Subject: A robotic mower that also clears the lawn

We look after hotel and park lawns. Our automation team needs 20 robotic lawn mowers a year, each with a folding arm and gripper on its back, for pilot sites and customer demonstrations. Today a mower stops at every bottle, toy or branch, and somebody walks out to it. This one should pick the thing up, hand it over and mow on.

It finds its way without a buried wire, cuts at least 350 mm wide at any height from 40 to 90 mm, and drives at 0.4 m/s or more for 2.5 hours on a charge. Our lawns slope up to 20 degrees, and it must turn on the spot without tearing the turf. With the arm folded it passes a 600 mm gate and fits a van locker 850 mm long and 700 mm high. Two people lift it, so 35 kg at most.

The arm carries 1 kg at full stretch and grips things up to 60 mm thick. It reaches the ground 150 mm ahead of the machine with the hand pointing straight down, and also approaches things sideways, because some lie against walls. It hands them over 800 mm above the ground, 200 mm out from the machine's flank.

The machine stays out in rain and in heat up to 35 °C. It must use our docks, which charge 32.4 V lithium-ion batteries through two contacts at the tail, 30 mm apart and 135 mm above the ground. IEC 60335-2-107 applies to the mower, and the blades must stand within 2 s of a stop, even without power. Our technicians must reach the battery and electronics with hand tools and the arm in place.

This is a premium machine, and cost comes after function. A prototype and small-series workshop will build it. Production moulds for plastic parts won't pay, and two fitters assemble each machine by hand.

## Design

## What the slope and the payload ask

I plan for a machine of 29.5 kg. On a 20° slope it pulls downhill with 29.5 × 9.81 × sin 20° = 99 N. The arm's worst case is 1 kg held level at full stretch. The payload alone puts 1 × 9.81 × 0.69 = 6.8 N·m on the shoulder. With the arm's own weight I estimate 18.5 N·m.

## Driving without tearing the turf

Two driven wheels and two castors would turn gently. But two wheels carrying half the weight need a friction coefficient of 0.73 on the slope, which wet grass won't give. Four driven wheels need 0.36. Four plain tyres, though, scrub sideways in every turn on the spot. So all four wheels are driven, and each front wheel has 16 rubber rollers in two rows that let it move sideways.

Geared hub motors of 5 N·m give 4 × 5 / 0.088 = 227 N, and at 55 rpm the 176 mm wheels run at 0.51 m/s. The front wheels hang on 48 mm wishbones with 8 mm of travel up and 12 mm down, so that all four stay on the ground.

The price is side grip. Across a slope the nose wants to swing downhill with about 99 × 0.245 = 24 N·m. The wheels must hold it by pulling against each other, which gives at most 4 × 57 × 0.225 = 51 N·m. The rollers hold nothing sideways, so the rear tyres must take all 99 N on half the weight, and again need 0.73, or more while they also pull. Steep ground must be mown straight up and down, with turns where it's gentler; how gentle is to be tested.

## Two small discs under a bridge

The chassis is a tub with a low bay at each end, for the computer in front and the battery behind. A raised bridge, 310 mm long, joins them over the cutters. One 350 mm disc with its guard would push the bays apart and lengthen the machine. Two discs with blade tips at 101 mm radius fit, and together cut 400 mm. Their centres lie 198 mm apart across the machine and are staggered by 60 mm. Without the stagger the blade tips would meet; with it they pass 4 mm apart.

The cutter deck hangs on four parallel 100 mm links and moves from 30 to 100 mm cutting height. At 84 mm the links lie level, all their pins come into line, and the deck could tip. Horns on the links, joined by tie links, carry it through. A worm gearmotor and screw lift the rear links, which only rest on the nut, so the deck rides up over bumps.

## Where the arm stands and how it folds

The turntable sits 165 mm ahead of the machine's middle. With the hand vertical, the fingertips then reach the ground 216 mm ahead of the bumper. From the middle they would reach only 51 mm.

The upper arm is 187 mm long, elbow to wrist is 266 mm, and wrist to fingertips 246 mm: 699 mm in all. At 800 mm height this reaches 508 mm sideways, 240 mm beyond the flank. The forearm is cranked 90 mm off the elbow, so that it folds over the upper arm and clears the shoulder barrel by 5 mm. A straight one would fold into it.

Five axes would tip the hand only in the arm's own plane. Things against walls need a sixth, a roll in the forearm.

## Six joints from three cartridges

A planetary gearhead with half a degree of play would let the fingertips wander 6 mm. I choose 100:1 strain wave reducers with frameless motors, crossed roller bearings and a brake on every motor shaft. They are built as cartridges that slide into the links.

The large one serves turntable, shoulder and elbow. Its motor gives 0.3 × 100 × 0.7 = 21 N·m; at the shoulder's 60°/s the reducer limits it to 20 N·m, against 18.5 needed. The elbow has 17 N·m for an estimated 10.9. The turntable also has 17, and on a 20° slope needs 18.5 × sin 20° = 6.3. A medium cartridge gives the wrist pitch 5 N·m for 3.2. Small ones give the forearm roll 3.7 for 3.1, and the tool roll 3.4, enough for 1 kg held 0.34 m off its axis.

The foot's moment must not bend the 3 mm lid. It goes into a 6.35 mm plate on four posts that stand in the tub. The posts stand 161 mm apart across the corners, so with the arm over a corner the shoulder's 36 N·m peak puts 36 / 0.161 = 224 N on a post.

## A grip that holds without power

A gearmotor pushes a screw nut with 250 N, and the nut rocks two finger cranks. Each pad gets about 125 × 12 / 48 = 31 N before friction losses, so 1 kg needs a friction coefficient of only 0.16 on the rubber. Parallel links keep the pads parallel up to 70 mm apart. The screw locks itself.

## Making twenty a year

Shell and deck are vacuum formed in ASA, with 5 to 6° of draft. Nose, skirts, rear fascia and the two tub halves are printed in ASA; the tub has thick walls and is sealed with epoxy paint. Smaller covers, rims and fingers are sintered in PA12. Arm links are milled and joint parts turned from aluminium, and flat parts are laser cut. Apart from the two vacuum forms, only rollers and tyres need moulds, simple ones for rubber.

Lidar, cameras, navigation computer, battery, motors, reducers and bearings are bought.

## Power, stopping and cables

The 243 Wh battery feeds wheels and cutters directly, and the arm through a 24 V converter. The stop pad's magnet works two reed contacts, and each opens one of two switching stages in series. Either cuts all drives and drops the brakes. With the second stage a relay falls and puts a resistor across the drive supply, and the cutter motors brake into it as generators.

Power and data run through the hollow joints. Only the gripper's cable loops round the wrist, and the wrist camera's cable follows the arm outside.

## Building and servicing

The tub comes first, then cutter deck, wheels, bumper and electronics. The lid closes it, the turntable goes on, then the covers, then the computer from below, and last the arm from the shoulder outward. Joint cartridges are built on the bench. Battery and computer come out through hatches below. The fuses and plugs lie under a hatch in the lid, once the magnet-held shell is lifted off over the raised arm. Converter, lift motor and the turntable's driver are the exceptions: for them the lid comes off with deck and arm.

## Check against the brief

- **Met, with the limit in brackets:** cutting width, 400 mm (350); cutting height, 30 to 100 mm (40 to 90); speed, 0.51 m/s (0.4); width, 536 mm (600); length, about 740 mm (850); folded height, 620 mm (700); grip opening, 70 mm (60); ground reach, 216 mm (150); handover, 240 mm out (200) at 800 mm height; dock contacts, 30 mm apart at 135 mm (the same); no production moulds for plastics.
- **Access with the arm in place:** met for battery, computer and main board; missed for the converter and the turntable's driver, which need the lid off. The converter must move within reach of the computer's hatch, and the driver's board, which carries the joint's encoder, must come out downward through it; space and longer leads have to be worked out.
- **Sideways approach:** to be tested. The forearm rolls by ±100°, but near the ground the hand can lie level only just ahead of the bumper. Which spots along a wall it reaches has to be worked out from the joint ranges.
- **Mass:** 29.5 kg, of the 35 allowed, is an estimate, to be weighed.
- **Payload:** to be tested. The shoulder has only 1.5 N·m to spare, on an estimate; the arm's parts must be weighed and its moment worked out again before release.
- **Run time:** to be tested. 2.5 hours allows 243 / 2.5 = 97 W on average, which means light cutting: computer, lidar and cameras take 15 + 5 + 4 = 24 W and leave 73 W for wheels and blades. If they draw more, the battery must grow.
- **Slope and turf:** the motors suffice, with 227 N against 99; grip, above all across the slope, is to be tested. At 20°, crossing and turning are missed.
- **Blade stop:** to be tested. I estimate a time constant of 0.26 s, so 5% of the speed is left after 3 × 0.26 = 0.8 s, and friction must do the rest within 2 s. The relay must also fall when only the first stage opens, and a cutter motor whose fuse has blown needs a braking path of its own.
- **Navigation, rain and IEC 60335-2-107:** to be tested.
- **Heat:** to be tested. At 35 °C the shoulder's driver may reach about 125 °C while holding 1 kg stretched out. So whenever the arm stands still, the controller must drop its brakes and switch the motors' current off, which isn't in the model yet. The shoulder's brake holds 0.3 × 100 = 30 N·m, against 18.5 needed.
- **Cost and assembly hours:** not costed.

Two weak spots remain. The bumper has only 10 mm of travel, so the mower slows to 0.15 m/s near what the lidar sees; an obstacle that it misses is struck hard. The bumper must yield over the whole stopping distance, still to be measured; the van locker leaves it 850 − 740 = 110 mm to grow. The hand can lie level only just ahead of it, so a longer bumper needs a longer arm and a stronger shoulder. And the reducers' bolt patterns must be checked against the supplier's drawings before the flanges are cut.

The model that follows doesn't have these changes yet. They and the turns on slopes hold up its release. Can your steep lawns do with turns on gentler ground?

design.py (build123d, millimetres) builds the pieces and their assembly, and ends with product, the parts list, where each made piece names the folder of its shop programs. Its other words: bodies: what moves as one, the first standing still; joins: how the copies of a body hold; joints: a tree, each at 0 in the pose drawn; stops: copies that meet at the end of a range; loops: pins that close a linkage; couples: gears, screws, belts and cables; rolls: how it runs on the floor; springs: their two ends; order: each copy with the way it comes from, and how far; show: about six seconds of the product at work; along: threaded on before the wire is fixed; yearly: how many are made in a year; spec: the ratings, loads, sizes and flows of such a product; drives: what moves each axis; tools: tool points with their payload; harnesses: wires and cables with their ends, holds and runs, cut to length. Part 1 of 5:

FILE: design.py
"""Four-wheel-drive robotic lawn mower with a folding six-axis arm. The nose points to -y."""
import math
from collections import defaultdict, namedtuple
from contextlib import contextmanager
from functools import cache

from build123d import *


# ---- Skin ----
WALL, GLUE, PRINT_PLAY = 3, 0.1, 0.1
CROWN_RADIUS, CREASE_RADIUS, SHELL_DRAFT, SHELL_DATUM = 410, 9, 6, 175
SPINE = [(-370, 181), (-285, 210), (-190, 229), (-90, 239), (10, 243), (110, 242), (210, 235), (320, 219)]  # y, z of the crown
SHELL_PLAN = [(0, -350, 450), (116, -335, 45), (157, -152, 40), (234, -86, 25), (227, 88, 25), (143, 174, 40), (119, 287, 35), (0, 297, 500)]
SHELL_RIM = [(-380, 173), (-300, 173), (-152, 187, 50), (-86, 134, 25), (84, 134, 25), (173, 201, 50), (330, 205)]  # y, z of the trimmed edge
SHELL_SCRAP = [(330, 100), (-380, 100)]
SHELL_MAGNET, FRONT_MAGNET, REAR_MAGNET = 10, (110, -85), (110, 140)
BODY_CORNERS = (400, 42, 36, 24, 24, 36, 36, 450)
BODY_LINES = [  # the grey body's creases from the top down, each from nose to tail
    [(0, -345, 171), (112, -331, 171), (152, -150, 184), (233, -86, 130), (226, 88, 130), (137, 170, 198), (113, 281, 201), (0, 290, 201)],
    [(0, -354, 155), (129, -338, 155), (170, -176, 168), (266, -107, 116), (262, 80, 117), (158, 178, 186), (136, 314, 192), (0, 328, 192)],
    [(0, -356, 142), (132, -340, 142), (172, -176, 150), (266, -108, 108), (262, 81, 108), (161, 174, 160), (139, 317, 166), (0, 331, 166)],
    [(0, -357, 136), (133, -341, 136), (173, -176, 140), (266, -108, 102), (262, 81, 102), (176, 168, 150), (150, 325, 158), (0, 339, 158)],
    [(0, -363, 100), (140, -346, 100), (175, -176, 100), (266, -109, 68), (262, 82, 68), (178, 150, 68), (156, 326, 68), (0, 340, 68)],
    [(0, -368, 94), (145, -350, 94), (176, -176, 94), (266, -109, 58), (262, 82, 58), (179, 150, 58), (161, 331, 58), (0, 345, 58)],
]
BODY_FLOOR, NOSE_FLOOR, BODY_SEAM, SEAM = 45, 84, 186, 0.6
SHOULDER_SEAM = [(175, -122, 4), (260, -95, 16), (256.5, 62, 10), (175, 80, 4)]  # round the badge on each skirt
FRONT_WELL = [(-312, 30), (-308, 112, 30), (-262, 148, 60), (-196, 153, 30), (-150, 112, 30), (-150, 30)]
DECK_PLAN = [(0, -240, 100), (69, -214, 32), (88, -110, 400), (79, 184, 26), (0, 193, 300)]
DECK_FOOT, DECK_TOP, DECK_BREAK, DECK_SLOPE, DECK_DRAFT = 214, 258, -45, 2.5, 5
DECK_SEAM, GROOVE, GROOVE_DEPTH = 11.5, 2, 0.6
STOP_Y, STOP_HALF, STOP_DEPTH, STOP_STEM_X, STOP_TRAVEL, STOP_SHELF, STOP_FLOOR, STOP_GUIDE = 150, 62, 34, 38, 6, 212, 238, 244
REED_Y = STOP_Y - 6  # the magnet stands over the reeds' ends: 2.3 mT at rest, 8.5 mT pressed
PANEL_HALF, PANEL_PLAY, PANEL_FRONT, PANEL_BACK = 60, 0.4, -172, -26  # from the stop pad
KEYPAD, KEYPAD_Y, PANEL_MAGNET = (80, 40), -62, (42, -110)  # under the ribbed panel, from the stop pad
HOOD_HALF, HOOD_FRONT, HOOD_BACK, HOOD_LOW, HOOD_HIGH, LENS_X, PANE, MASK = 67, -361, -324, 165, 199, 35, 1.5, 2
LIDAR_Y, LIDAR_D = -284, 55
CONTACT_X, CONTACT_Y, CONTACT_Z = 15, 331, 135
CONTACT_NECK, CONTACT_FLATS = 7, 5.5  # the contact's neck fills the wall and can't turn in it
BUMPER_HALF, BUMPER_FRONT, BUMPER_END, BUMPER_BACK, BUMPER_LOW, BUMPER_HIGH = 242, -393, -364, -350, 54, 82
BUMPER_ROD_X, BUMPER_ROD_Z, BUMPER_TRAVEL, BUMPER_SWITCH_X, BUMPER_BEVEL, STRIP, SWITCH_WAY = 96, 70, 10, 65, 2.5, 8, 13
BUMPER_RIB_PITCH, BUMPER_RIB_ANGLE, BUMPER_RIBS = 6, 40, 85
GUIDE_HALF, GUIDE_FLANGE, GUIDE_SCREWS, NOSE_SCREW = 148, 6, [(28, 96), (84, 96)], (50, -316)

# ---- Chassis ----
TUB_X, TUB_Y, TUB_WALL, TUB_FLOOR, TUB_BRIDGE, TUB_RIM, TUB_FLANGE = 105, 285, 4, 50, 150, 182, 12
FRONT_STEP, REAR_STEP, TUB_CHEEK = -165, 145, 9  # the cheeks are the walls that carry the wheels
GASKET, GASKET_GAP, SHEET, PLATE = 3, 2, 3.04, 6.35  # closed-cell foam; bosses at the screws keep the gap
LID_LOW = TUB_RIM + GASKET_GAP
LID_TOP = LID_LOW + SHEET
LID_SCREWS = [(50, -291), (111, -225), (111, -125), (111, -30), (111, 30), (111, 105), (111, 172), (111, 225), (50, 291)]  # each has a twin
TUB_BOLTS = [(28, 162), (66, 162)]
BODY_LUG_X, BODY_LUG_Y, BODY_LUG_Z = 126, (174, 198), 160
BOW_X, BOW_Y = 128, 154
FASCIA_SCREW = (85, 268)
FRONT_STAY, REAR_STAY = [(88, -180), (200, -142)], [(88, 164), (160, 164)]  # the screw in the tub, and that in the skirt
BATTERY, BATTERY_Y, BATTERY_PAD, BATTERY_FOAM = (115, 100, 70), 215, 3, 4.5
Hatch = namedtuple("Hatch", "y opening screws")  # half of each, about y
BATTERY_HATCH = Hatch(BATTERY_Y, [(58, -50.5, 4), (58, -20, 15), (90, -20, 4), (90, 20, 4), (58, 20, 15), (58, 50.5, 4)], [(34, -59.5), (80, -29), (80, 29), (34, 59.5)])
SERVICE_HATCH = Hatch(223, [(80, -47, 4), (80, 47, 4)], [(86, -52), (89, 0), (86, 52), (30, 56)])
COMPUTER_HATCH = Hatch(-220, [(45, -39, 5), (45, 39, 5)], [(22, -49), (55, -28), (55, 28), (22, 49)])
HATCH, HATCH_RIM, HATCH_SEAL = 4, 14, 5.4
TRAY_POSTS = [(66, 180), (66, 250)]
TRAY_Z = TUB_FLOOR + TUB_WALL + BATTERY[2] + BATTERY_PAD
TRAY, STANDOFF = 1.9, 8
MAIN_BOARD, MAIN_BOARD_HOLES, BOARD = (150, 110), [(70, -13), (70, 50), (24, 0)], 1.6
COMPUTER_FEET, COMPUTER_SEAT, FINS, FIN_PITCH, FIN = [(38, -32), (38, 32)], 3, 11, 9.5, (2.5, 82, 6)
CONVERTER_AT, CONVERTER_FEET = (-50, 84), [(0, -42), (0, 42)]
ARM_PLATE_Z, ARM_POST_X, ARM_POST_Y, ARM_POST_SEAT, POST_D = LID_LOW - PLATE, 56, 58, 60, 15.875
LIDAR_SCREWS, LIFT_MOTOR_SCREWS, CAMERA_CABLE_AT = [(0, -22), (19, 11), (-19, 11)], [(11, 5), (11, -24)], (58, -62)
GROMMET_HOLE, CABLE, CAMERA_CABLE, THIN_CABLE, TIE_BRIDGE = 9, 5, 4, 2.3, 6
LID_GROMMETS, ANTENNA_AT, ANTENNA_STUD = [(-36, -30), (10, 104)], (-64, -50), 12
LID_CLIPS, SOUNDER_AT = {"antenna": (-75, -135), "wrist camera": (-91, -135)}, (-45, 156)
BREATHER_AT = (0, 146)  # high in the rear wall, sheltered by the rim and the fascia

# ---- Wheels ----
WHEEL_R, FRONT_AXLE, REAR_AXLE, HUB_X = 88, -250, 240, 187
HUB_D, HUB_LENGTH, HUB_CIRCLE, HUB_BRAKE = 80, 52, 60, 10
AXLE_D, AXLE_LENGTH, AXLE_KEY, AXLE_KEYWAY, AXLE_POCKET, AXLE_SCREWS = 12, 30, 4, 7.8, 4.5, (-16, -23)  # a DIN 6885 key takes the torque; two set screws stand in pockets
AXLE_SHOULDER = -HUB_BRAKE - 1
ROLLERS, ROLLER_RING, ROLLER_LENGTH, ROLLER_ROWS, SLEEVE_D, ROLLER_PIN, CARRIER, CARRIER_CIRCLE = 8, 71, 36, (19, 56), 14, (4, 50), 7, 93
ROLLER_BORE = SLEEVE_D - 0.4
TYRE_BORE, TYRE_D, TYRE_FROM, TYRE_TO, LUG_ROWS = 154, 164, 7, 69, 24
PIVOT_X, WISHBONE, WISHBONE_GAP, WISHBONE_THICK, LUG_HALF, PIVOT_D, BUMP, DROOP = 116, 48, 30, 12, 18, 6, 10, 15
COIL_X, COIL_TOP, DROP_MAGNET, DROP_SWITCH = 136, 145, 25.5, (18.5, 0, -12.9)  # magnet and switch count from the pivot of the hanging lower wishbone

# ---- Cutter deck ----
CUT_LOW, CUT_HEIGHT, CUT_HIGH = 30, 50, 100
DISC_X, DISC_Y, DISC_STAGGER, BLADES, BLADE_CIRCLE, BLADE = 99, -10, 30, 6, 150, (35, 18, 0.76)
GUARD_D, GUARD_Z, CUTTER_CIRCLE, DISC_CIRCLE = 220, CUT_HEIGHT + 14, 58, 30
LINK, LINK_ANGLE, LINK_LEVER, LINK_X, LINK_PIVOTS, LINK_Z, LINK_PIN = 100, 20, 45, 38, (-129, 23), 125, 6.35  # the links trail, so that a bump lifts the deck
LINK_HORN, LINK_HORN_ANGLE, HORN_WIDTH, HORN_PIN_D, TIE_X, LINK_BORE, LUG_FROM = 17, 102, 11, 5, 44.3, 6.4, 24  # tied horns keep both pairs of links parallel where their pins come into line
LIFT_SCREW_Y, LIFT_GUIDE_Y, LIFT_NUT, LIFT_NUT_WIDTH = 82, 95, 16, 20
LIFT_Z = LINK_Z - LINK_LEVER * math.sin(math.radians(LINK_ANGLE))
LIFT_RANGE = [(height - CUT_HEIGHT) * LINK_LEVER / LINK for height in (CUT_LOW, CUT_HIGH)]
SLIDE_ROD, ROD_THREAD = 50, 9.5  # ISO 7379 shoulder screw
LIFT_GUIDE_SEAT = LIFT_Z + LIFT_RANGE[0] - LIFT_NUT / 2 + SLIDE_ROD

# ---- Arm ----
ARM_Y, TURNTABLE_Z, SHOULDER_Z, UPPER_ARM, FOREARM_TILT, CRANK, FOREARM, WRIST_GAP, HAND = -165, 268, 320, 187, 8, 90, 207, 43, 108
ARM_FOOT_D, ARM_FOOT_CIRCLE, TURNTABLE, DRUM_D, FOOT_SEAL = 130, 110, 4, 68, (122, 2)
BARREL_D, WRIST_BARREL_D, PITCH_FACE, WRIST_FACE, LINK_BACK, NECK = 66, 62, -28, -32, 16, 112
EAR, EAR_WEB, EAR_R, EAR_RECESS, EAR_BEVEL = 11, 4, 22, 32, 2
WAY_D, EAR_WAY, PLUG = 6, 6.5, 2  # the cable drillings, their distance from an ear's face, and the discs that close them
COVER_TOP, COVER_SEAT = LINK_BACK + 3.2, LINK_BACK + 2  # the covers' outer face, and the seat of their screws
UPPER_COVER_SCREWS, ELBOW_COVER_SCREWS = [(38, -9), (128, -14)], [(-5, 37.5), (-105, 82)]
NECK_SCREWS, NECK_DOWELS = [(-10, 81), (-10, 102), (3, 81), (9, 102)], [(-12, 91), (11, 91)]

# Joint cartridges: depths run back from the output face
Size = namedtuple("Size", "name d nose output bearing_bore bearing_d seal_bore seal_d screw circle hub gear_d gear_bore gear_from case_screw case_circle case_count case_start motor_d stack brake_d")
LARGE_OUTPUT, SMALL_OUTPUT = ("Large", 40, 51, 35, 42, 4, 24, 30), ("Small", 30, 41, 28, 35, 3, 19, 22)  # RAU4005 with seal G 35x42x4, RAU3005 with G 28x35x4
LARGE = Size("Large", 62, 62, *LARGE_OUTPUT, 60, 43, 18, 3, 54, 8, 22.5, 48, 9, 46)  # turntable, shoulder, elbow
MEDIUM = Size("Medium", 57, 57, *LARGE_OUTPUT, 50, 36, 20, 3, 44, 6, 0, 38, 8, 37)  # wrist pitch
SMALL = Size("Small", 46, 48, *SMALL_OUTPUT, 40, 28, 20, 2.5, 35, 4, 45, 30, 6, 37)  # both rolls
Mount = namedtuple("Mount", "bore screw circle angles")  # the flange in a link that a cartridge is screwed and dowelled to
MOUNTS = {LARGE: Mount(47, 4, 55, (45, 135, 225, 315)), MEDIUM: Mount(45, 3, 51, (30, 150, 210, 330))}
Cup = namedtuple("Cup", "boss circle screw")  # the rigid middle of a flexspline; its diaphragm runs from there to the wall
CUPS = {LARGE: Cup(27, 19.5, 4), MEDIUM: Cup(23, 17, 3), SMALL: Cup(18, 13.5, 2.5)}
CASE_FROM, SEAL_END, BEARING_FROM, FLANGE_END, BEARING_END, CUP_FROM, CUP_BOSS, NOSE_END, INPUT_FROM, CASE_SPLIT, GEAR_END = 0.5, 4.5, 6, 8.5, 11, 12, 14, 15, 18.5, 22.2, 24.5
PLATE_END, BOSS_END, RADIAL_AT, STACK_END, CASE_HEADS, MOTOR_END, CASE_END, MOUNT_END, BRAKE_END, DISC_END, BOARD_AT, COVER_AT = 26.5, 29.5, 33, 39.7, 43, 44, 47, 50, 53, 55.2, 56.5, 67
PILOT_D, TUBE_D, MOTOR_BEARING, BOSS_D, ROTOR_BORE, END_WINDING, CASE_SCREW, RING_PITCH = 12, 7.938, (12, 18, 4), 21, 14, 3.7, 30, 0.75
HUB_PITCH, DRAW_UP, DOWEL_DEPTH, END_FLOAT, TUBE_BEARING = 0.5, 0.3, 6, 0.8, (9.525, 6.35)  # DRAW_UP: the gap left under a clamp disc; END_FLOAT: the room for the rotor's wave washer
BEARING_PRESS, FIT, BOND, SLIDE = 0.01, 0.02, 0.04, 0.05  # FIT: of dowels and clamped bearing rings; BOND: the play of a seat that takes retaining compound; SLIDE: of a cartridge in its link
JOINT_BOARD_D, JOINT_BOARD_BORE, JOINT_BOARD_CIRCLE, LEAD_R, LEAD_PITCH, ENCODER_R = 44, 13, 38.5, 18, 3, 11.25
BUS_SOCKET, BUS_SOCKET_PEGS = (7.5, -16.1), [(0, 9.68), (5, 9.68)]  # pin 1 of a Nano-Fit 105314, and its pegs
WINDING_END, BRAKE_LEAD = STACK_END + END_WINDING, CASE_END + 1

# Gripper, from the tool flange: pivots of one finger as (x, z)
CRANK_PIVOT, CRANK_KNEE, CRANK_TIP, LINK_PIVOT = (22, 50), (32, 85), (18, 98), (10.5, 65)
LINK_TIP = tuple(link + tip - crank for link, tip, crank in zip(LINK_PIVOT, CRANK_TIP, CRANK_PIVOT))  # a parallelogram: the pads stay parallel over their 70 mm
COUPLING, PALM_TOP, FINGER_TIP, FINGER_LINK, FINGER_PAD, CRANK_LEVER, CRANK_SWING, GRIP_NUT = 33, 81, 138, 8, 1.5, 13, 45, 11
KNOB = (CRANK_PIVOT[0] - CRANK_LEVER * math.cos(math.radians(CRANK_SWING / 2)), CRANK_PIVOT[1] - CRANK_LEVER * math.sin(math.radians(CRANK_SWING / 2)))
GRIP_TRAVEL = 2 * (CRANK_PIVOT[1] - KNOB[1])


# ---- Features that many pieces share ----
ADD, CUT, KEEP = Mode.ADD, Mode.SUBTRACT, Mode.INTERSECT
X, Y, Z = Vector(1, 0, 0), Vector(0, 1, 0), Vector(0, 0, 1)
CENTRE = [(0, 0)]
SIDES = (1, -1)
PITCH = {2: 0.4, 2.5: 0.45, 3: 0.5, 4: 0.7, 5: 0.8, 6: 1, 8: 1.25}
CLEAR = {2: 2.4, 2.5: 2.9, 3: 3.4, 4: 4.5, 5: 5.5, 6: 6.6}
SUNK = {3.4: 6.72, 4.5: 8.96, 5.5: 11.2}  # ISO 10642 heads
Bore = namedtuple("Bore", "at along d depth kind", defaults=["through"])  # kind: through, blind, flat, sunk, ream, blind ream, bore, tap, blind tap, blind bottom tap
RUN_ON = {"blind tap": 2, "blind bottom tap": 1.5}  # pitches that the drill runs on under a thread


def sin(angle):
    return math.sin(math.radians(angle))


def cos(angle):
    return math.cos(math.radians(angle))


def tan(angle):
    return math.tan(math.radians(angle))


def circle_of(d, count, start=0):
    return [(d / 2 * cos(start + 360 * k / count), d / 2 * sin(start + 360 * k / count)) for k in range(count)]


def both(spots):
    """Each spot and its twin across the centre plane."""
    return [(side * u, *rest) for u, *rest in spots for side in SIDES]


def whole(half):
    """A symmetric outline from one half of it."""
    return [*half, *[(-u, *rest) for u, *rest in reversed(half) if u]]


def inset(corners, by):
    """An anticlockwise outline of (u, v, radius), moved inward."""
    moved = []
    for a, b, c in zip(corners[-1:] + corners[:-1], corners, corners[1:] + corners[:1]):
        come, go = (Vector(b[:2]) - Vector(a[:2])).normalized(), (Vector(c[:2]) - Vector(b[:2])).normalized()
        spot = Vector(b[:2]) + Z.cross(come + go) * (by / (1 + come.dot(go)))
        moved.append((spot.X, spot.Y, max(b[2] - by * math.copysign(1, come.cross(go).Z), 0)))
    return moved


def outline(corners):
    """A sketch from corners (u, v) or (u, v, radius)."""
    with BuildSketch() as sketch:
        with BuildLine():
            Polyline(*[corner[:2] for corner in corners], close=True)
        make_face()
        for u, v, radius in (corner for corner in corners if len(corner) > 2 and corner[2]):
            fillet(sketch.vertices().sort_by_distance((u, v, 0))[0], radius)
    return sketch.sketch


def rect(u0, u1, v0, v1, radius=0):
    return outline([(u0, v0, radius), (u1, v0, radius), (u1, v1, radius), (u0, v1, radius)])


def bar(a, b, width):
    """A sketch of a round-ended bar between two centres."""
    run = Vector(b) - Vector(a)
    with BuildSketch() as sketch:
        with Locations(Vector(a) + run / 2):
            SlotCenterToCenter(run.length, width, rotation=math.degrees(math.atan2(run.Y, run.X)))
    return sketch.sketch


def plane(axis, at):
    """Sketch planes: across x the sketch reads (y, z), across y (x, z), across z (x, y)."""
    return {"x": Plane.YZ.offset(at), "y": Plane.XZ.offset(-at), "z": Plane.XY.offset(at)}[axis]


def pad(axis, start, end, sketch, mode=ADD):
    low, high = sorted((start, end))
    extrude(plane(axis, low) * sketch, high - low, dir={"x": X, "y": Y, "z": Z}[axis], mode=mode)


def rounds(axis, start, end, d, spots=CENTRE, mode=ADD):
    with BuildSketch() as sketch:
        with Locations(*spots):
            Circle(d / 2)
    pad(axis, start, end, sketch.sketch, mode)


def block(x0, x1, y0, y1, z0, z1, mode=ADD):
    pad("z", z0, z1, rect(x0, x1, y0, y1), mode)


def spun(profile, mode=ADD):
    """Revolves corners (diameter, z) about the z axis."""
    revolve(Plane.XZ * outline([(d / 2, *rest) for d, *rest in profile]), Axis.Z, mode=mode)


def bores(axis, start, end, d, spots=CENTRE, kind="through"):
    """Machined holes that enter at start and run to end."""
    way = {"x": X, "y": Y, "z": Z}[axis] * math.copysign(1, end - start)
    return [Bore(plane(axis, start).from_local_coords(spot), way, d, abs(end - start), kind) for spot in spots]


def placed(seat, holes):
    """Holes that are given in the frame seat."""
    frame = Plane(seat)
    return [hole._replace(at=frame.from_local_coords(hole.at), along=frame.from_local_coords(hole.along) - frame.origin) for hole in holes]


def drilled(holes):
    """Cuts machined holes; the drill runs on under a blind thread, 0.6 mm under a reamer, and ends in its point."""
    cutters = []
    for at, along, d, depth, kind in holes:
        profile = [(0, 0), (d, 0), (d, depth), (0, depth)]
        if kind in (*RUN_ON, "blind ream"):
            core, floor = (d - PITCH[d], depth + RUN_ON[kind] * PITCH[d]) if kind in RUN_ON else (round(d - 0.2, 1), depth + 0.6)
            profile[3:] = [(core, depth), (core, floor), (0, floor + 0.3 * core)]
        elif kind == "blind":
            profile[3] = (0, depth + 0.3 * d)
        elif kind in ("sunk", "bore"):
            mouth = SUNK[d] if kind == "sunk" else d + 1
            profile[1:2] = [(mouth, 0), (d, (mouth - d) / 2)]
        cutters.append(Plane(at, z_dir=along) * turned(tuple(profile)))
    add(cutters, mode=CUT)


@cache
def turned(profile):
    with BuildPart() as part:
        spun(profile)
    return part.part


def ring(bore, outside, start, end):
    return turned(((bore, start), (outside, start), (outside, end), (bore, end)))


# ---- Skin ----
@cache
def crown(depth):
    """All that lies under the shell's top, lowered by depth."""
    sections = []
    for k, (y, z) in enumerate(SPINE):
        (y0, z0), (y1, z1) = SPINE[max(k - 1, 0)], SPINE[min(k + 1, len(SPINE) - 1)]
        top, radius, half = z - depth * math.hypot(1, (z1 - z0) / (y1 - y0)), CROWN_RADIUS - depth, 260
        with BuildSketch(plane("y", y)) as section:
            with Locations((0, top - radius)):
                Circle(radius)
            Rectangle(2 * half, 300, align=(Align.CENTER, Align.MIN), mode=KEEP)
        sections.append(section.sketch)
    with BuildPart() as part:
        loft(sections)
    return part.part


def drafted(plan, datum, low, high, draft, depth):
    loft([plane("z", z) * outline(inset(whole(plan), depth + (z - datum) * tan(draft))) for z in (low, high)], ruled=True)


@cache
def shell_form(depth, foot=125):
    with BuildPart() as part:
        drafted(SHELL_PLAN, SHELL_DATUM, foot, 250, SHELL_DRAFT, depth)
        add(crown(depth), mode=KEEP)
        fillet(part.faces().sort_by(Axis.Z)[-1].edges(), CREASE_RADIUS - depth)
    return part.part


def deck_side(depth):
    top, tail = DECK_TOP - depth, 220
    return outline([(-260, 190), (tail, 190), (tail, top - (tail - DECK_BREAK) * tan(DECK_SLOPE)), (DECK_BREAK, top, 400), (-260, top)])


@cache
def deck_form(depth, foot=DECK_FOOT):
    with BuildPart() as part:
        drafted(DECK_PLAN, DECK_FOOT, foot, DECK_TOP + 5, DECK_DRAFT, depth)
        pad("x", -100, 100, deck_side(depth), KEEP)
        fillet([edge for edge in part.edges() if edge.bounding_box().min.Z > DECK_FOOT + 10 and (edge.geom_type != GeomType.LINE or abs(edge.center().X) > 1)], 6 - depth)
    return part.part


def crease(line, depth, drop=0, level=None):
    """One of the body's creases as a closed wire, moved inward by depth."""
    corners = whole([(x, y, radius, z) for (x, y, z), radius in zip(line, BODY_CORNERS)])
    plan = inset([corner[:3] for corner in corners], depth)
    spots = [Vector(x, y, level or corner[3] - drop) for (x, y, _), corner in zip(plan, corners)]
    bends = []
    for a, b, c, (_, _, radius) in zip(spots[-1:] + spots[:-1], spots, spots[1:] + spots[:1], plan):
        back, on = Vector((a - b).X, (a - b).Y), Vector((c - b).X, (c - b).Y)
        half = back.get_angle(on) / 2
        reach = radius / tan(half)
        bends.append(Edge.make_bezier(b + (a - b) * (reach / back.length), b, b + (c - b) * (reach / on.length), weights=[1, sin(half), 1]))
    return Wire([edge for bend, after in zip(bends, bends[1:] + bends[:1]) for edge in (bend, Edge.make_line(bend @ 1, after @ 0))])


@cache
def body_form(depth):
    """The grey body as one solid. Its inner forms open out at the top, under the shell."""
    top = BODY_LINES[0]
    lip = [crease(top, depth, level=235), crease(top, depth, depth)] if depth else [crease(top, 2 * WALL, level=230), crease(top, 2 * WALL), crease(top, 0)]
    wires = [*lip, *[crease(line, depth, depth * 0.8) for line in BODY_LINES[1:]], crease(BODY_LINES[-1], depth, level=BODY_FLOOR - depth)]
    return Solid.make_loft(wires, ruled=True)


@cache
def body_wall():
    with BuildPart() as part:
        add(body_form(0))
        add(body_form(WALL), mode=CUT)
        for side in SIDES:
            pad("x", side * 125, side * 300, outline(FRONT_WELL), CUT)
        block(-200, 200, -400, FRONT_AXLE, 0, NOSE_FLOOR, CUT)
    return part.part


def body_tabs(spots, play=0, z=BODY_LUG_Z):
    """Tabs from the grey wall to the tub's lugs and stays"""
    for x, y in spots:
        side = math.copysign(1, x)
        block(x - side * 7, x + side * 64, y - 7, y + 7, z + play, z + 10)
    rounds("z", z, z + 10, 2.8, spots, CUT)


def deck_plane():
    """The sloping rear part of the deck's top, with its origin at the stop pad."""
    return Pos(0, STOP_Y, DECK_TOP - (STOP_Y - DECK_BREAK) * tan(DECK_SLOPE)) * Rot(-DECK_SLOPE, 0, 0)


def stop_outline(grow):
    return rect(-STOP_HALF - grow, STOP_HALF + grow, STOP_Y - STOP_DEPTH / 2 - grow, STOP_Y + STOP_DEPTH / 2 + grow, 11 + grow)


def shell_openings():
    return [outline(inset(whole(DECK_PLAN), -0.5)), Pos(0, LIDAR_Y) * Circle(LIDAR_D / 2 + 1.5), rect(-HOOD_HALF - 0.8, HOOD_HALF + 0.8, HOOD_FRONT - 10, HOOD_BACK + 0.8, 7)]


def make_shell():
    openings = shell_openings()
    with BuildPart() as part:
        add(shell_form(0))
        add(shell_form(WALL, 120), mode=CUT)
        pad("x", -300, 300, outline([*SHELL_RIM, *SHELL_SCRAP]), CUT)
        for opening in openings:
            pad("z", 150, 260, opening, CUT)
    return part.part


def keypad_outline(grow, y=0):
    length, width = KEYPAD
    return rect(-length / 2 - grow, length / 2 + grow, y - width / 2 - grow, y + width / 2 + grow, 8 + grow)


def deck_openings():
    magnets = [Pos(x, STOP_Y + y * cos(DECK_SLOPE)) * Circle(3.2) for x, y in both([PANEL_MAGNET])]
    return [Pos(0, ARM_Y) * Circle(44), stop_outline(0.6), Pos(CAMERA_CABLE_AT) * Circle(GROMMET_HOLE / 2), keypad_outline(0, STOP_Y + KEYPAD_Y), *magnets]


def deck_seam(shrink):
    return outline(inset(whole(DECK_PLAN), DECK_SEAM + shrink))


def make_deck():
    openings = deck_openings()
    with BuildPart() as seam:
        pad("z", DECK_FOOT, DECK_TOP + 1, deck_seam(-GROOVE / 2) - deck_seam(GROOVE / 2))
        pad("x", -100, 100, deck_side(GROOVE_DEPTH), CUT)
    with BuildPart() as part:
        add(deck_form(0))
        add(deck_form(WALL, DECK_FOOT - 9), mode=CUT)
        add(seam.part, mode=CUT)
        for opening in openings:
            pad("z", DECK_FOOT, DECK_TOP + 1, opening, CUT)
    return part.part


def make_nose():
    slot_half, slot_low, slot_high = 33, 118, 135
    with BuildPart() as chin:
        lip, root = HOOD_FRONT - 1, HOOD_BACK - 10
        pad("x", -HOOD_HALF - 2, HOOD_HALF + 2, outline([(lip, HOOD_LOW), (lip, HOOD_LOW - 3), (root, HOOD_LOW - 19), (root, HOOD_LOW)]))
        pad("z", 0, HOOD_LOW, rect(-HOOD_HALF - 2, HOOD_HALF + 2, lip, HOOD_BACK, 6), KEEP)
        add(body_form(WALL / 2), mode=CUT)
    with BuildPart() as part:
        body_tabs(both([(BODY_LUG_X, -BODY_LUG_Y[1])]), PRINT_PLAY)
        block(-70, 70, -380, -308, NOSE_FLOOR + PRINT_PLAY, NOSE_FLOOR + 5)  # rests on the bumper guide
        block(-HOOD_HALF - 4, HOOD_HALF + 4, -380, HOOD_BACK, HOOD_LOW - 4 + PRINT_PLAY, HOOD_LOW)
        block(-slot_half - WALL, slot_half + WALL, -380, -330, slot_low - WALL, slot_high + WALL)
        add(body_form(WALL / 2), mode=KEEP)
        add(body_wall())
        block(-200, 200, -400, -BODY_SEAM - SEAM, 0, 250, KEEP)
        add(chin.part)
        loft([plane("y", y) * rect(less * 2 - slot_half, slot_half - less * 2, slot_low + less, slot_high - less / 4) for y, less in ((-366, -2), (-348, 4), (-330 - WALL, 4.5))], ruled=True, mode=CUT)  # flared docking slot
        block(-HOOD_HALF - 0.5, HOOD_HALF + 0.5, -380, HOOD_BACK, HOOD_LOW, HOOD_HIGH, CUT)
        rounds("z", NOSE_FLOOR, NOSE_FLOOR + 5, 4, both([NOSE_SCREW]), CUT)
        rounds("z", HOOD_LOW - 4, HOOD_LOW, 4, both([(58, -334)]), CUT)
    return part.part


@cache
def make_left_skirt():
    with BuildPart() as badge:
        pad("z", 112, 135, outline([(241, -66, 3), (256, -76, 3), (253, 50, 3), (237, 50, 3)]))
        add(Pos(0, 0, 0.9) * body_form(0), mode=KEEP)
        add(body_form(WALL / 2), mode=CUT)
    with BuildPart() as seam:
        pad("z", 110, 160, outline(SHOULDER_SEAM) - outline(inset(SHOULDER_SEAM, 1.2)))
        add(Pos(0, 0, -GROOVE_DEPTH) * body_form(0), mode=CUT)
    with BuildPart() as part:
        body_tabs([(BODY_LUG_X, side * BODY_LUG_Y[0]) for side in SIDES])
        body_tabs([FRONT_STAY[1], REAR_STAY[1]], z=TUB_FLOOR)
        add(body_form(WALL / 2), mode=KEEP)
        add(body_wall())
        block(0, 300, -BODY_SEAM, BODY_SEAM, 0, 250, KEEP)
        pad("z", BODY_FLOOR + 3, 74, outline([(264, -84), (268, -78), (264.5, 56), (261, 62)]))  # rubbing band
        add(seam.part, mode=CUT)
        add(badge.part)
    return part.part


def make_right_skirt():
    with BuildPart() as part:
        add(make_left_skirt())
        mirror(about=Plane.YZ, mode=Mode.REPLACE)
    return part.part


HAND_GRIP, GRIP_LEAD_X = (85, 76, 112), 45  # half its width, its sill and its roof
CORNER_STUD = (151, 310.5, 138)


def neck_outline(play):
    with BuildSketch() as sketch:
        Circle((CONTACT_NECK + play) / 2)
        Rectangle(CONTACT_FLATS + play, 2 * CONTACT_NECK, mode=KEEP)
    return sketch.sketch


def make_rear_fascia():
    slot, grip = (64, CONTACT_Z - 7, CONTACT_Z + 14), HAND_GRIP
    with BuildPart() as seam:
        block(-200, 200, 270, 400, 171, 175)
        add(body_form(1), mode=CUT)
    with BuildPart() as part:
        body_tabs(both([(BODY_LUG_X, BODY_LUG_Y[1])]))
        block(-95, 95, FASCIA_SCREW[1] - 8, 360, BODY_FLOOR, TUB_FLOOR)  # tongue under the tub
        block(-73, 73, BATTERY_Y, TUB_Y - 5, BODY_FLOOR, TUB_FLOOR, CUT)
        for side in SIDES:  # gussets lead the lift from the hand grip to the tongue
            pad("x", side * grip[0], side * (grip[0] + WALL), outline([(TUB_Y + 2, TUB_FLOOR), (360, TUB_FLOOR), (360, grip[2]), (317, grip[2])]))
        block(-slot[0] - WALL, slot[0] + WALL, CONTACT_Y - WALL, 360, slot[1] - WALL, slot[2] + WALL)
        block(-grip[0] - WALL, grip[0] + WALL, 317, 360, grip[1] - WALL, grip[2] + WALL)
        add(body_form(WALL / 2), mode=KEEP)
        add(body_wall())
        block(-200, 200, BODY_SEAM + SEAM, 400, 0, 250, KEEP)
        pad("y", CONTACT_Y, 360, rect(-slot[0], slot[0], slot[1], slot[2], 6), CUT)
        with BuildSketch(plane("y", CONTACT_Y)):
            with Locations(*both([(43, CONTACT_Z + 3.5)])), GridLocations(7, 0, 5, 1):
                SlotOverall(13, 3.5, rotation=90)
        extrude(amount=1.2, mode=CUT)  # flutes beside the contacts
        for x, y, z in both([CORNER_STUD]):
            add(Plane((x, y, z), z_dir=(math.copysign(1, x), 0.6, 0.15)) * turned(((0, -1.5), (12, -1.5), (12, 2.5, 1.5), (5, 2.5), (5, 1.2), (0, 1.2))))
        pad("x", -grip[0], grip[0], outline([(320, grip[2]), (320, grip[1] + 18), (338, grip[1]), (360, grip[1]), (360, grip[2])]), CUT)  # hand grip
        pad("x", -200, 200, rect(150, REAR_AXLE + 20, 20, WHEEL_R + 20, 18), CUT)
        pad("z", LID_TOP, DECK_FOOT, Pos(0, SERVICE_HATCH.y) * hatch_outline(SERVICE_HATCH, HATCH_RIM + 1), CUT)  # lets the service hatch out
        rounds("y", 317, 320, 3.5, [(GRIP_LEAD_X, grip[2] - 2)], CUT)
        add(seam.part, mode=CUT)
        rounds("z", BODY_FLOOR, TUB_FLOOR, 4, both([FASCIA_SCREW]), CUT)
        for spot in both([(CONTACT_X, CONTACT_Z)]):
            pad("y", CONTACT_Y - WALL, CONTACT_Y, Pos(spot) * neck_outline(0.3), CUT)
        with BuildSketch(plane("z", 180)):
            with Locations((0, 309)), GridLocations(6, 0, 23, 1):
                Rectangle(2.5, 14)
        extrude(amount=25, mode=CUT)  # vents
    return part.part


@cache
def magnet_seats(spot):
    """Frames on the shell's underside at a spot and its twin, with z into the machine."""
    hits = [crown(WALL + GLUE / 2).find_intersection_points(Axis((x, y, DECK_TOP), -Z))[0] for x, y in both([spot])]
    return [Plane(at, z_dir=-normal) for at, normal in hits]


def bow(feet, beam_from, beam_to, crest, seats):
    """A cross member that is bonded under the deck and carries the shell on magnets"""
    for side in SIDES:
        block(side * (BOW_X - 7), side * (BOW_X + 7), min(feet - 7, beam_from), max(feet + 7, beam_to), LID_TOP, 250)
    block(-BOW_X, BOW_X, beam_from, beam_to, LID_TOP + 12, 250)
    add(crown(WALL + GLUE), mode=KEEP)
    drilled([Bore(seat.origin, seat.z_dir, SHELL_MAGNET + play, depth) for seat in seats for play, depth in ((2.4, 3.3), (0.5, 6 + GLUE))])
    block(-92, 92, beam_from, beam_to, STOP_SHELF, 250, CUT)
    for side in SIDES:
        block(side * 54, side * 68, crest - 5, crest + 5, STOP_SHELF, DECK_TOP - WALL - GLUE)
    rounds("z", LID_TOP, LID_TOP + 14, 2.8, both([(BOW_X, feet)]), CUT)


def make_front_bow():
    seats = magnet_seats(FRONT_MAGNET)
    with BuildPart() as part:
        bow(-BOW_Y, -94, -76, -85, seats)
    return part.part


def make_rear_bow():
    seats = magnet_seats(REAR_MAGNET)
    with BuildPart() as part:
        bow(BOW_Y, STOP_Y - 34, STOP_Y + 11, STOP_Y - 29, seats)
        block(-9, 9, STOP_Y - 9, STOP_Y + 11, LID_TOP, STOP_GUIDE)  # a long guide, so that the pad doesn't jam when pressed at one end
        split(bisect_by=Plane(deck_plane()).offset(-WALL - GLUE), keep=Keep.BOTTOM)
        rounds("z", LID_TOP, STOP_SHELF, 8.8, both([(STOP_STEM_X, STOP_Y)]), CUT)
        rounds("z", LID_TOP, STOP_GUIDE, 10.5, [(0, STOP_Y)], CUT)
    return part.part


def make_stop_pad():
    with BuildPart() as part:
        pad("z", STOP_FLOOR, DECK_TOP, stop_outline(3))
        split(bisect_by=Plane(deck_plane()).offset(-WALL), keep=Keep.BOTTOM)  # the flange bears under the deck
        pad("z", STOP_FLOOR, DECK_TOP - 2, stop_outline(0))
        fillet(part.edges().group_by(Axis.Z)[-1], 3.5)
        pad("z", STOP_FLOOR, DECK_TOP - 5, stop_outline(-2.5), CUT)
        stems = both([(STOP_STEM_X, STOP_Y)])
        rounds("z", STOP_FLOOR, DECK_TOP - 5, 14, stems)
        rounds("z", STOP_SHELF - 12, STOP_FLOOR, 8, stems)
        rounds("z", LID_TOP + STOP_TRAVEL, DECK_TOP - 5, 10, [(0, STOP_Y)])
        rounds("z", LID_TOP, LID_TOP + STOP_TRAVEL + 3.2, 6.2, [(0, STOP_Y)], CUT)  # magnet seat
    return part.part


def panel_outline(shrink):
    return rect(shrink - PANEL_HALF, PANEL_HALF - shrink, PANEL_FRONT + shrink, PANEL_BACK - shrink, 22 - shrink)


def make_ribbed_panel():
    """It lies on two magnets and covers the keypad; its rim stands in the keypad's well."""
    base, rib = 2.8, 0.8
    with BuildPart() as part:
        pad("z", 0, base, panel_outline(0))
        with BuildSketch(plane("z", base)):
            with Locations(Pos(0, -100) * Rot(0, 0, -25)), GridLocations(5, 0, 37, 1):
                Rectangle(2.6, 220)
            add(panel_outline(2), mode=KEEP)
            add(panel_outline(0) - panel_outline(3))
        extrude(amount=rib)
        pad("z", -1.6, 0, keypad_outline(-0.6, KEYPAD_Y) - keypad_outline(-2.6, KEYPAD_Y))
        rounds("z", 0, 2, 6.2, both([PANEL_MAGNET]), CUT)
        block(-12, 12, PANEL_BACK - 4, PANEL_BACK, 0, 1.6, CUT)  # nail grip
    return part.part


def make_lidar_collar():
    with BuildPart() as part:
        for z, radius, y in ((194, 43, -3), (222, 31.5, 0)):
            with BuildSketch(plane("z", z)):
                with Locations((0, LIDAR_Y + y)):
                    RegularPolygon(radius, 10)
        loft(ruled=True)
        add(crown(-GLUE), mode=CUT)
        rounds("z", 190, 230, 74, [(0, LIDAR_Y - 2)], KEEP)
        rounds("z", 190, 218, LIDAR_D + 1, [(0, LIDAR_Y)], CUT)
        rounds("z", 218, 230, 48, [(0, LIDAR_Y)], CUT)
    return part.part


def hood_outline(shrink):
    return rect(-HOOD_HALF + shrink, HOOD_HALF - shrink, HOOD_LOW + shrink, HOOD_HIGH - shrink, 12 - shrink)


def make_camera_hood():
    middle = (HOOD_LOW + HOOD_HIGH) / 2
    with BuildPart() as part:
        pad("y", HOOD_FRONT, HOOD_BACK, outline(whole([(HOOD_HALF, HOOD_LOW, 5), (HOOD_HALF, HOOD_HIGH, 13)])))
        pad("z", HOOD_LOW, HOOD_HIGH, outline(whole([(HOOD_HALF + 1, HOOD_FRONT), (HOOD_HALF + 1, HOOD_BACK - 6), (HOOD_HALF - 5, HOOD_BACK)])), KEEP)
        pad("y", HOOD_FRONT, HOOD_FRONT + PANE + MASK, hood_outline(2.5), CUT)
        block(-51, 51, HOOD_FRONT, HOOD_BACK - WALL, middle - 12.5, middle + 12.5, CUT)
        rounds("y", HOOD_BACK - WALL, HOOD_BACK, CLEAR[3], both([(22, middle)]), CUT)
        rounds("y", HOOD_BACK - WALL, HOOD_BACK, 10, [(-42, middle - 6)], CUT)
        rounds("z", HOOD_LOW, HOOD_LOW + 12, 2.8, both([(58, -334)]), CUT)
        with BuildSketch(plane("z", HOOD_HIGH)):
            with Locations((0, -343)), GridLocations(5, 0, 11, 1):
                Rectangle(2, 18)
        extrude(amount=-1.2, mode=CUT)  # cooling grooves
    return part.part


def window_outline():
    return Pos(0, -(HOOD_LOW + HOOD_HIGH) / 2) * hood_outline(2.6)


def make_camera_pane():
    """One whole clear pane behind the window, bonded all round into the hood."""
    with BuildPart() as part:
        pad("z", 0, PANE, window_outline())
    return part.part


def make_camera_window():
    """Leaves only the lenses and the signal lamp in sight."""
    with BuildPart() as part:
        pad("z", 0, MASK, window_outline())
        for side in SIDES:
            pad("z", 0, MASK, rect(side * LENS_X - 11, side * LENS_X + 11, -9, 9, 4), CUT)
        rounds("z", 0, MASK, 6, mode=CUT)
    return part.part


def bumper_outline(grow, back):
    """The bumper's bowed plan; back lists the corners of its rear edge."""
    with BuildSketch() as sketch:
        with BuildLine():
            half = BUMPER_HALF + grow
            bow_line = ThreePointArc((-half, BUMPER_END - grow), (0, BUMPER_FRONT - grow), (half, BUMPER_END - grow))
            Polyline(bow_line @ 1, *whole(back), bow_line @ 0)
        make_face()
        fillet([vertex for vertex in sketch.vertices() if abs(vertex.X) < half - 1], 40)
        fillet([vertex for vertex in sketch.vertices() if abs(vertex.X) > half - 1], 3)
    return sketch.sketch


def strip_outline(grow):
    return bumper_outline(grow, [(BUMPER_HALF + grow, -358), (205, -358), (90, -376)])


def bumper_form():
    """Its ends stand 4 mm further forward than its middle, so that it meets the guide before the wheels, however it rocks."""
    with BuildPart() as part:
        pad("z", BUMPER_LOW, BUMPER_HIGH, bumper_outline(0, [(BUMPER_HALF, BUMPER_BACK - 4), (185, BUMPER_BACK - 4), (GUIDE_HALF + 7, BUMPER_BACK)]))
        chamfer(part.edges().group_by(Axis.Z)[-1], BUMPER_BEVEL)
        pad("z", BUMPER_LOW, BUMPER_LOW + STRIP, strip_outline(8), CUT)  # rebate for the buffer strip
        drilled(bumper_holes())
    return part.part


def make_bumper():
    with BuildPart() as part:
        add(bumper_form())
        with BuildSketch(plane("z", BUMPER_HIGH)):
            with Locations((0, BUMPER_END)), GridLocations(BUMPER_RIB_PITCH, 0, BUMPER_RIBS, 1):
                Rectangle(110, GROOVE, rotation=BUMPER_RIB_ANGLE)
        extrude(amount=-GROOVE_DEPTH, mode=CUT)
    return part.part


def bumper_holes():
    return [*bores("y", BUMPER_BACK, BUMPER_BACK - 11, 5, both([(BUMPER_ROD_X, BUMPER_ROD_Z)]), "blind tap"), *bores("y", BUMPER_BACK, BUMPER_BACK - 3, 10.1, both([(BUMPER_SWITCH_X, BUMPER_ROD_Z)]), "blind")]


def make_buffer_strip():
    with BuildPart() as part:
        pad("z", 0, STRIP, strip_outline(3))
    return part.part


def switch_pocket(u, v):
    return rect(u - 4.15, u + 4.15, v - 3, v + 3.3)


def make_bumper_guide():
    """Guides the bumper's rods, houses their springs and the Hall switches, and is the end stop"""
    front, flange = BUMPER_BACK + BUMPER_TRAVEL, -TUB_Y - GUIDE_FLANGE
    with BuildPart() as part:
        pad("z", BUMPER_ROD_Z - 9, NOSE_FLOOR, outline(whole([(GUIDE_HALF, front), (GUIDE_HALF, front + 8, 3), (TUB_X + 1, -302, 10), (TUB_X + 1, -TUB_Y)])))
        pad("y", flange, -TUB_Y, rect(-93, 93, NOSE_FLOOR - 4, NOSE_FLOOR + 28, 4))
        pad("z", BUMPER_ROD_Z - 9, NOSE_FLOOR - 4, rect(-43, 43, front + 6, flange, 5), CUT)
        for x, z in both([(BUMPER_ROD_X, BUMPER_ROD_Z)]):
            for start, end, d in ((front, BUMPER_BACK + BUMPER_COIL.fitted, 10.5), (front, -TUB_Y, 6.4), (BUMPER_BACK + SLIDE_ROD, -TUB_Y, 11)):
                pad("y", start, end, bar((x - 0.6, z), (x + 0.6, z), d), CUT)  # slots: struck at one end, the bumper rocks about the far rod
        for spot in both([(BUMPER_SWITCH_X, BUMPER_ROD_Z)]):
            pad("y", front, front + 21, switch_pocket(*spot), CUT)
            rounds("y", front + 21, -TUB_Y, SWITCH_WAY, [spot], CUT)
        rounds("y", flange, -TUB_Y, 4, both(GUIDE_SCREWS), CUT)
        rounds("z", NOSE_FLOOR - 9, NOSE_FLOOR, 2.8, both([NOSE_SCREW]), CUT)
    return part.part


CONTACT, CONTACT_RELIEF = [(0, -14), (3, -14), (4, -13.5), (4, -WALL), (CONTACT_NECK, -WALL), (CONTACT_NECK, 0), (12, 0), (12, 4), (10, 5), (0, 5)], (3, -WALL - 1.3, -WALL)
WASHER, NUT, LUG, SPRING_WASHER = 0.8, 3.2, 0.8, 0.5  # M4: ISO 7089, ISO 4032, the ring lug and DIN 137


def make_charging_contact():
    """The first nut bottoms on the neck, and the lug is clamped between the two nuts: no plastic carries its pressure."""
    with BuildPart() as part:
        add(grooved(CONTACT, [CONTACT_RELIEF]))
        for side in SIDES:
            block(side * CONTACT_FLATS / 2, side * CONTACT_NECK, -CONTACT_NECK, CONTACT_NECK, -WALL, 0, CUT)
    return part.part


# ---- Chassis ----
FLOOR_TOP, BRIDGE_TOP = TUB_FLOOR + TUB_WALL, TUB_BRIDGE + TUB_WALL
LONG_POSTS, SHORT_POSTS = both([(ARM_POST_X, ARM_Y - ARM_POST_Y)]), both([(ARM_POST_X, ARM_Y + ARM_POST_Y)])
WISHBONE_Z = (WHEEL_R + WISHBONE_GAP / 2, WHEEL_R - WISHBONE_GAP / 2)
AXLE_BOLTS = circle_of(46, 4, 45)
GROMMETS = {  # middle of the wall, way out
    "front left": ((TUB_X - 2, FRONT_AXLE, WHEEL_R), X), "front right": ((2 - TUB_X, FRONT_AXLE, WHEEL_R), -X),
    "rear left": ((TUB_X - 2, REAR_AXLE, WHEEL_R), X), "rear right": ((2 - TUB_X, REAR_AXLE, WHEEL_R), -X),
    "left cutter": ((88, REAR_STEP + 2, 136), -Y), "right cutter": ((-88, REAR_STEP + 2, 136), -Y),
    "camera": ((-42, 2 - TUB_Y, 164), -Y),
}
SMALL_GROMMETS = {name: ((x, TUB_Y - 2, 166), Y) for name, x in (("plus", CONTACT_X), ("minus", -CONTACT_X), ("hand grip", GRIP_LEAD_X))}  # each closes on one wire
LANES = {"front left": (90, 100, -45, -130), "front right": (-90, 100, -45, -130), "bumper": (74, 100, -45, -130), "computer": (42, 100, -45, -130), "arm": (28, 100, -45, -100)}  # x, then y of each tie bridge


def moved(spots, x, y):
    return [(u + x, v + y) for u, v in spots]


def tub_outline(grow):
    return rect(-TUB_X - grow, TUB_X + grow, -TUB_Y - grow, TUB_Y + grow, 12 + grow)


def hatch_outline(hatch, grow):
    return outline(inset(whole(hatch.opening), -grow))


def tub_form(depth):
    with BuildPart() as part:
        pad("z", TUB_FLOOR + depth, TUB_RIM + depth, tub_outline(-depth))
        pad("x", -TUB_X, TUB_X, rect(FRONT_STEP - depth, REAR_STEP + depth, 0, TUB_BRIDGE + depth, 6 + depth), CUT)
    return part.part


def hanging(side):
    """The frame of a lower wishbone on its droop stop."""
    return Pos(side * PIVOT_X, FRONT_AXLE, WISHBONE_Z[1]) * Rot(0, 0, 90 - 90 * side) * Rot(0, DROOP, 0)


def drop_horn(side, start, end, section, mode=ADD):
    """A feature that runs out from the tub under the hanging wishbone, between two distances from the middle of the wheel-drop switch."""
    extrude(hanging(side) * Pos(DROP_SWITCH) * (plane("x", start) * section), end - start, dir=Plane(hanging(side)).x_dir, mode=mode)

def suspension_lugs(side):
    """Pivot lugs, with the ledge that stops the upper wishbone in droop and the lower in bump, the spring's tower, and the closed horn of the wheel-drop switch."""
    reach, (upper, lower), half = 18, WISHBONE_Z, WISHBONE_THICK / 2
    under, over = lower + reach * tan(BUMP) + half / cos(BUMP), upper - reach * tan(DROOP) - half / cos(DROOP)
    lug = [(TUB_X, lower - 14), (PIVOT_X + 7, lower - 7), (PIVOT_X + 7, under), (PIVOT_X + reach, under), (PIVOT_X + reach, over), (PIVOT_X + 6, over), (PIVOT_X + 7, upper + 7), (TUB_X, upper + 14)]
    drop_horn(side, -29, 13, rect(-8, 8, -5.5, 5.2))
    for way in SIDES:
        pad("y", FRONT_AXLE + way * 7.5, FRONT_AXLE + way * LUG_HALF, outline([(side * x, z) for x, z in lug]))
    pad("y", FRONT_AXLE - 9, FRONT_AXLE + 9, outline([(side * x, z) for x, z in ((TUB_X, COIL_TOP), (COIL_X + 8.5, COIL_TOP), (COIL_X + 8.5, COIL_TOP + 9), (TUB_X, TUB_RIM - 14))]))
    rounds("z", COIL_TOP - 4, COIL_TOP, 11, [(side * COIL_X, FRONT_AXLE)])
    rounds("y", FRONT_AXLE - LUG_HALF, FRONT_AXLE + LUG_HALF, PIVOT_D + 0.3, [(side * PIVOT_X, z) for z in WISHBONE_Z], CUT)


def lug_holes(y):
    return [hole for side in SIDES for hole in bores("x", side * LINK_X, side * LUG_FROM, LINK_BORE, [(y, LINK_Z)], "ream")]


@cache
def tie_bridge():
    with BuildPart() as part:
        pad("x", -2, 2, outline(whole([(10, 0), (4, TIE_BRIDGE)])) - rect(-2.5, 2.5, 0, 3))
    return part.part


@cache
def tub():
    body_lugs = both([(BODY_LUG_X, side * y) for y in BODY_LUG_Y for side in SIDES])
    converter, hatches = moved(CONVERTER_FEET, *CONVERTER_AT), (BATTERY_HATCH, COMPUTER_HATCH)
    underside = both([FASCIA_SCREW, FRONT_STAY[0], REAR_STAY[0], *[spot for hatch in hatches for spot in moved(hatch.screws, 0, hatch.y)]])
    lift_stop = LIFT_Z + LIFT_RANGE[1] + LIFT_NUT / 2
    with BuildPart() as part:
        add(tub_form(0))
        pad("z", TUB_RIM - 10, TUB_RIM, tub_outline(TUB_FLANGE))
        add(tub_form(TUB_WALL), mode=CUT)
        block(-TUB_X, TUB_X, -7, 7, BRIDGE_TOP, BRIDGE_TOP + 14)  # the flanges that join the halves
        for side in SIDES:
            suspension_lugs(side)
            for way in SIDES:
                block(side * TUB_X, side * (BODY_LUG_X + 7), way * (BODY_LUG_Y[0] - 7), way * (BODY_LUG_Y[1] + 7), BODY_LUG_Z - 7, BODY_LUG_Z)
            for y in LINK_PIVOTS:
                pad("x", side * LUG_FROM, side * LINK_X, outline([(y - 8, LINK_Z - 6.5, 5), (y + 8, LINK_Z - 6.5, 5), (y + 12, TUB_BRIDGE + 1), (y - 12, TUB_BRIDGE + 1)]))
            for start, end, axle in ((TUB_WALL - TUB_Y, FRONT_STEP - 1, FRONT_AXLE), (REAR_STEP + 1, TUB_Y - TUB_WALL, REAR_AXLE)):
                cheek = ("x", side * (TUB_X - TUB_CHEEK), side * (TUB_X - TUB_WALL))
                pad(*cheek, rect(start, end, FLOOR_TOP, TUB_RIM - 6))
                rounds(*cheek, 22, [(axle, WHEEL_R)], CUT)
            drop_horn(side, -38, 10, switch_pocket(0, 0), CUT)
            rounds("x", side * (TUB_X - 13), side * (TUB_X - TUB_WALL), 13, moved(AXLE_BOLTS, REAR_AXLE, WHEEL_R))
            rounds("x", side * (TUB_X - 10), side * TUB_X, 6, moved(AXLE_BOLTS, REAR_AXLE, WHEEL_R), CUT)
            add(Plane((side * TUB_X, REAR_AXLE, WHEEL_R), z_dir=X * side) * turned(((14, 0), (19.6, 0), (19.6, 2), (18.6, 2.5), (14, 2.5))))  # centres the axle bracket
            block(-30, 30, BATTERY_Y + side * (BATTERY[1] / 2 + 0.5), BATTERY_Y + side * (BATTERY[1] / 2 + 4), FLOOR_TOP, FLOOR_TOP + 25)
            block(side * (BATTERY[0] / 2 + 0.5), side * (TRAY_POSTS[0][0] - 1), TRAY_POSTS[0][1], TRAY_POSTS[1][1], FLOOR_TOP, FLOOR_TOP + 45)
        add([Pos(x, y, BRIDGE_TOP) * tie_bridge() for x, *rows in LANES.values() for y in rows])
        rounds("z", FLOOR_TOP, TRAY_Z, 11, both(TRAY_POSTS))
        rounds("z", FLOOR_TOP, ARM_POST_SEAT, 20, LONG_POSTS)
        rounds("z", FLOOR_TOP, FLOOR_TOP + 10, 9, underside)
        rounds("z", TUB_RIM, LID_LOW, 7, both(LID_SCREWS))
        rounds("y", -TUB_Y, 14 - TUB_Y, 10, both(GUIDE_SCREWS))
        for hatch in hatches:
            pad("z", TUB_FLOOR, TRAY_Z, Pos(0, hatch.y) * hatch_outline(hatch, 0), CUT)
        rounds("z", TUB_BRIDGE - 9, TUB_BRIDGE, 9, converter)
        rounds("z", lift_stop, TUB_BRIDGE, 14, [(0, LIFT_GUIDE_Y)])
        rounds("z", TUB_RIM - 10, LID_LOW, 2.8, both(LID_SCREWS), CUT)
        rounds("z", TRAY_Z - 13, TRAY_Z, 2.8, both(TRAY_POSTS), CUT)
        rounds("z", BRIDGE_TOP - 11, BRIDGE_TOP, 2.8, converter, CUT)
        rounds("z", TUB_FLOOR, TUB_FLOOR + 11, 2.8, underside, CUT)
        rounds("z", BODY_LUG_Z - 7, BODY_LUG_Z, 4, body_lugs, CUT)
        rounds("z", TUB_FLOOR, BRIDGE_TOP, CLEAR[5], LONG_POSTS + SHORT_POSTS, CUT)
        rounds("y", -7, 7, CLEAR[4], both(TUB_BOLTS), CUT)
        drilled([hole for y in LINK_PIVOTS for hole in lug_holes(y)])
        rounds("z", TUB_BRIDGE, BRIDGE_TOP, 9, [(0, LIFT_SCREW_Y)], CUT)
        rounds("z", TUB_BRIDGE, BRIDGE_TOP, CLEAR[3], moved(both(LIFT_MOTOR_SCREWS), 0, LIFT_SCREW_Y), CUT)
        rounds("z", lift_stop, LIFT_GUIDE_SEAT, 6.4, [(0, LIFT_GUIDE_Y)], CUT)
        rounds("z", LIFT_GUIDE_SEAT, LIFT_GUIDE_SEAT + ROD_THREAD + 0.5, 6, [(0, LIFT_GUIDE_Y)], CUT)
        rounds("y", -TUB_Y, 11 - TUB_Y, 2.8, both(GUIDE_SCREWS), CUT)
        rounds("y", -TUB_Y, TUB_WALL - TUB_Y, SWITCH_WAY, both([(BUMPER_SWITCH_X, BUMPER_ROD_Z)]), CUT)
        rounds("y", TUB_Y - TUB_WALL, TUB_Y, ANTENNA_STUD + 0.5, [SOUNDER_AT, BREATHER_AT], CUT)
        drilled([Bore(Vector(at) - way * TUB_WALL / 2, way, GROMMET_HOLE, TUB_WALL) for at, way in (GROMMETS | SMALL_GROMMETS).values()])
    return part.part


def make_front_tub():
    with BuildPart() as part:
        add(tub())
        split(bisect_by=Plane.XZ, keep=Keep.TOP)
    return part.part


def make_rear_tub():
    with BuildPart() as part:
        add(tub())
        split(bisect_by=Plane.XZ, keep=Keep.BOTTOM)
    return part.part


def make_lid_gasket():
    with BuildPart() as part:
        pad("z", 0, GASKET, tub_outline(TUB_FLANGE) - tub_outline(-TUB_WALL))
        rounds("z", 0, GASKET, 7.5, both(LID_SCREWS), CUT)
    return part.part
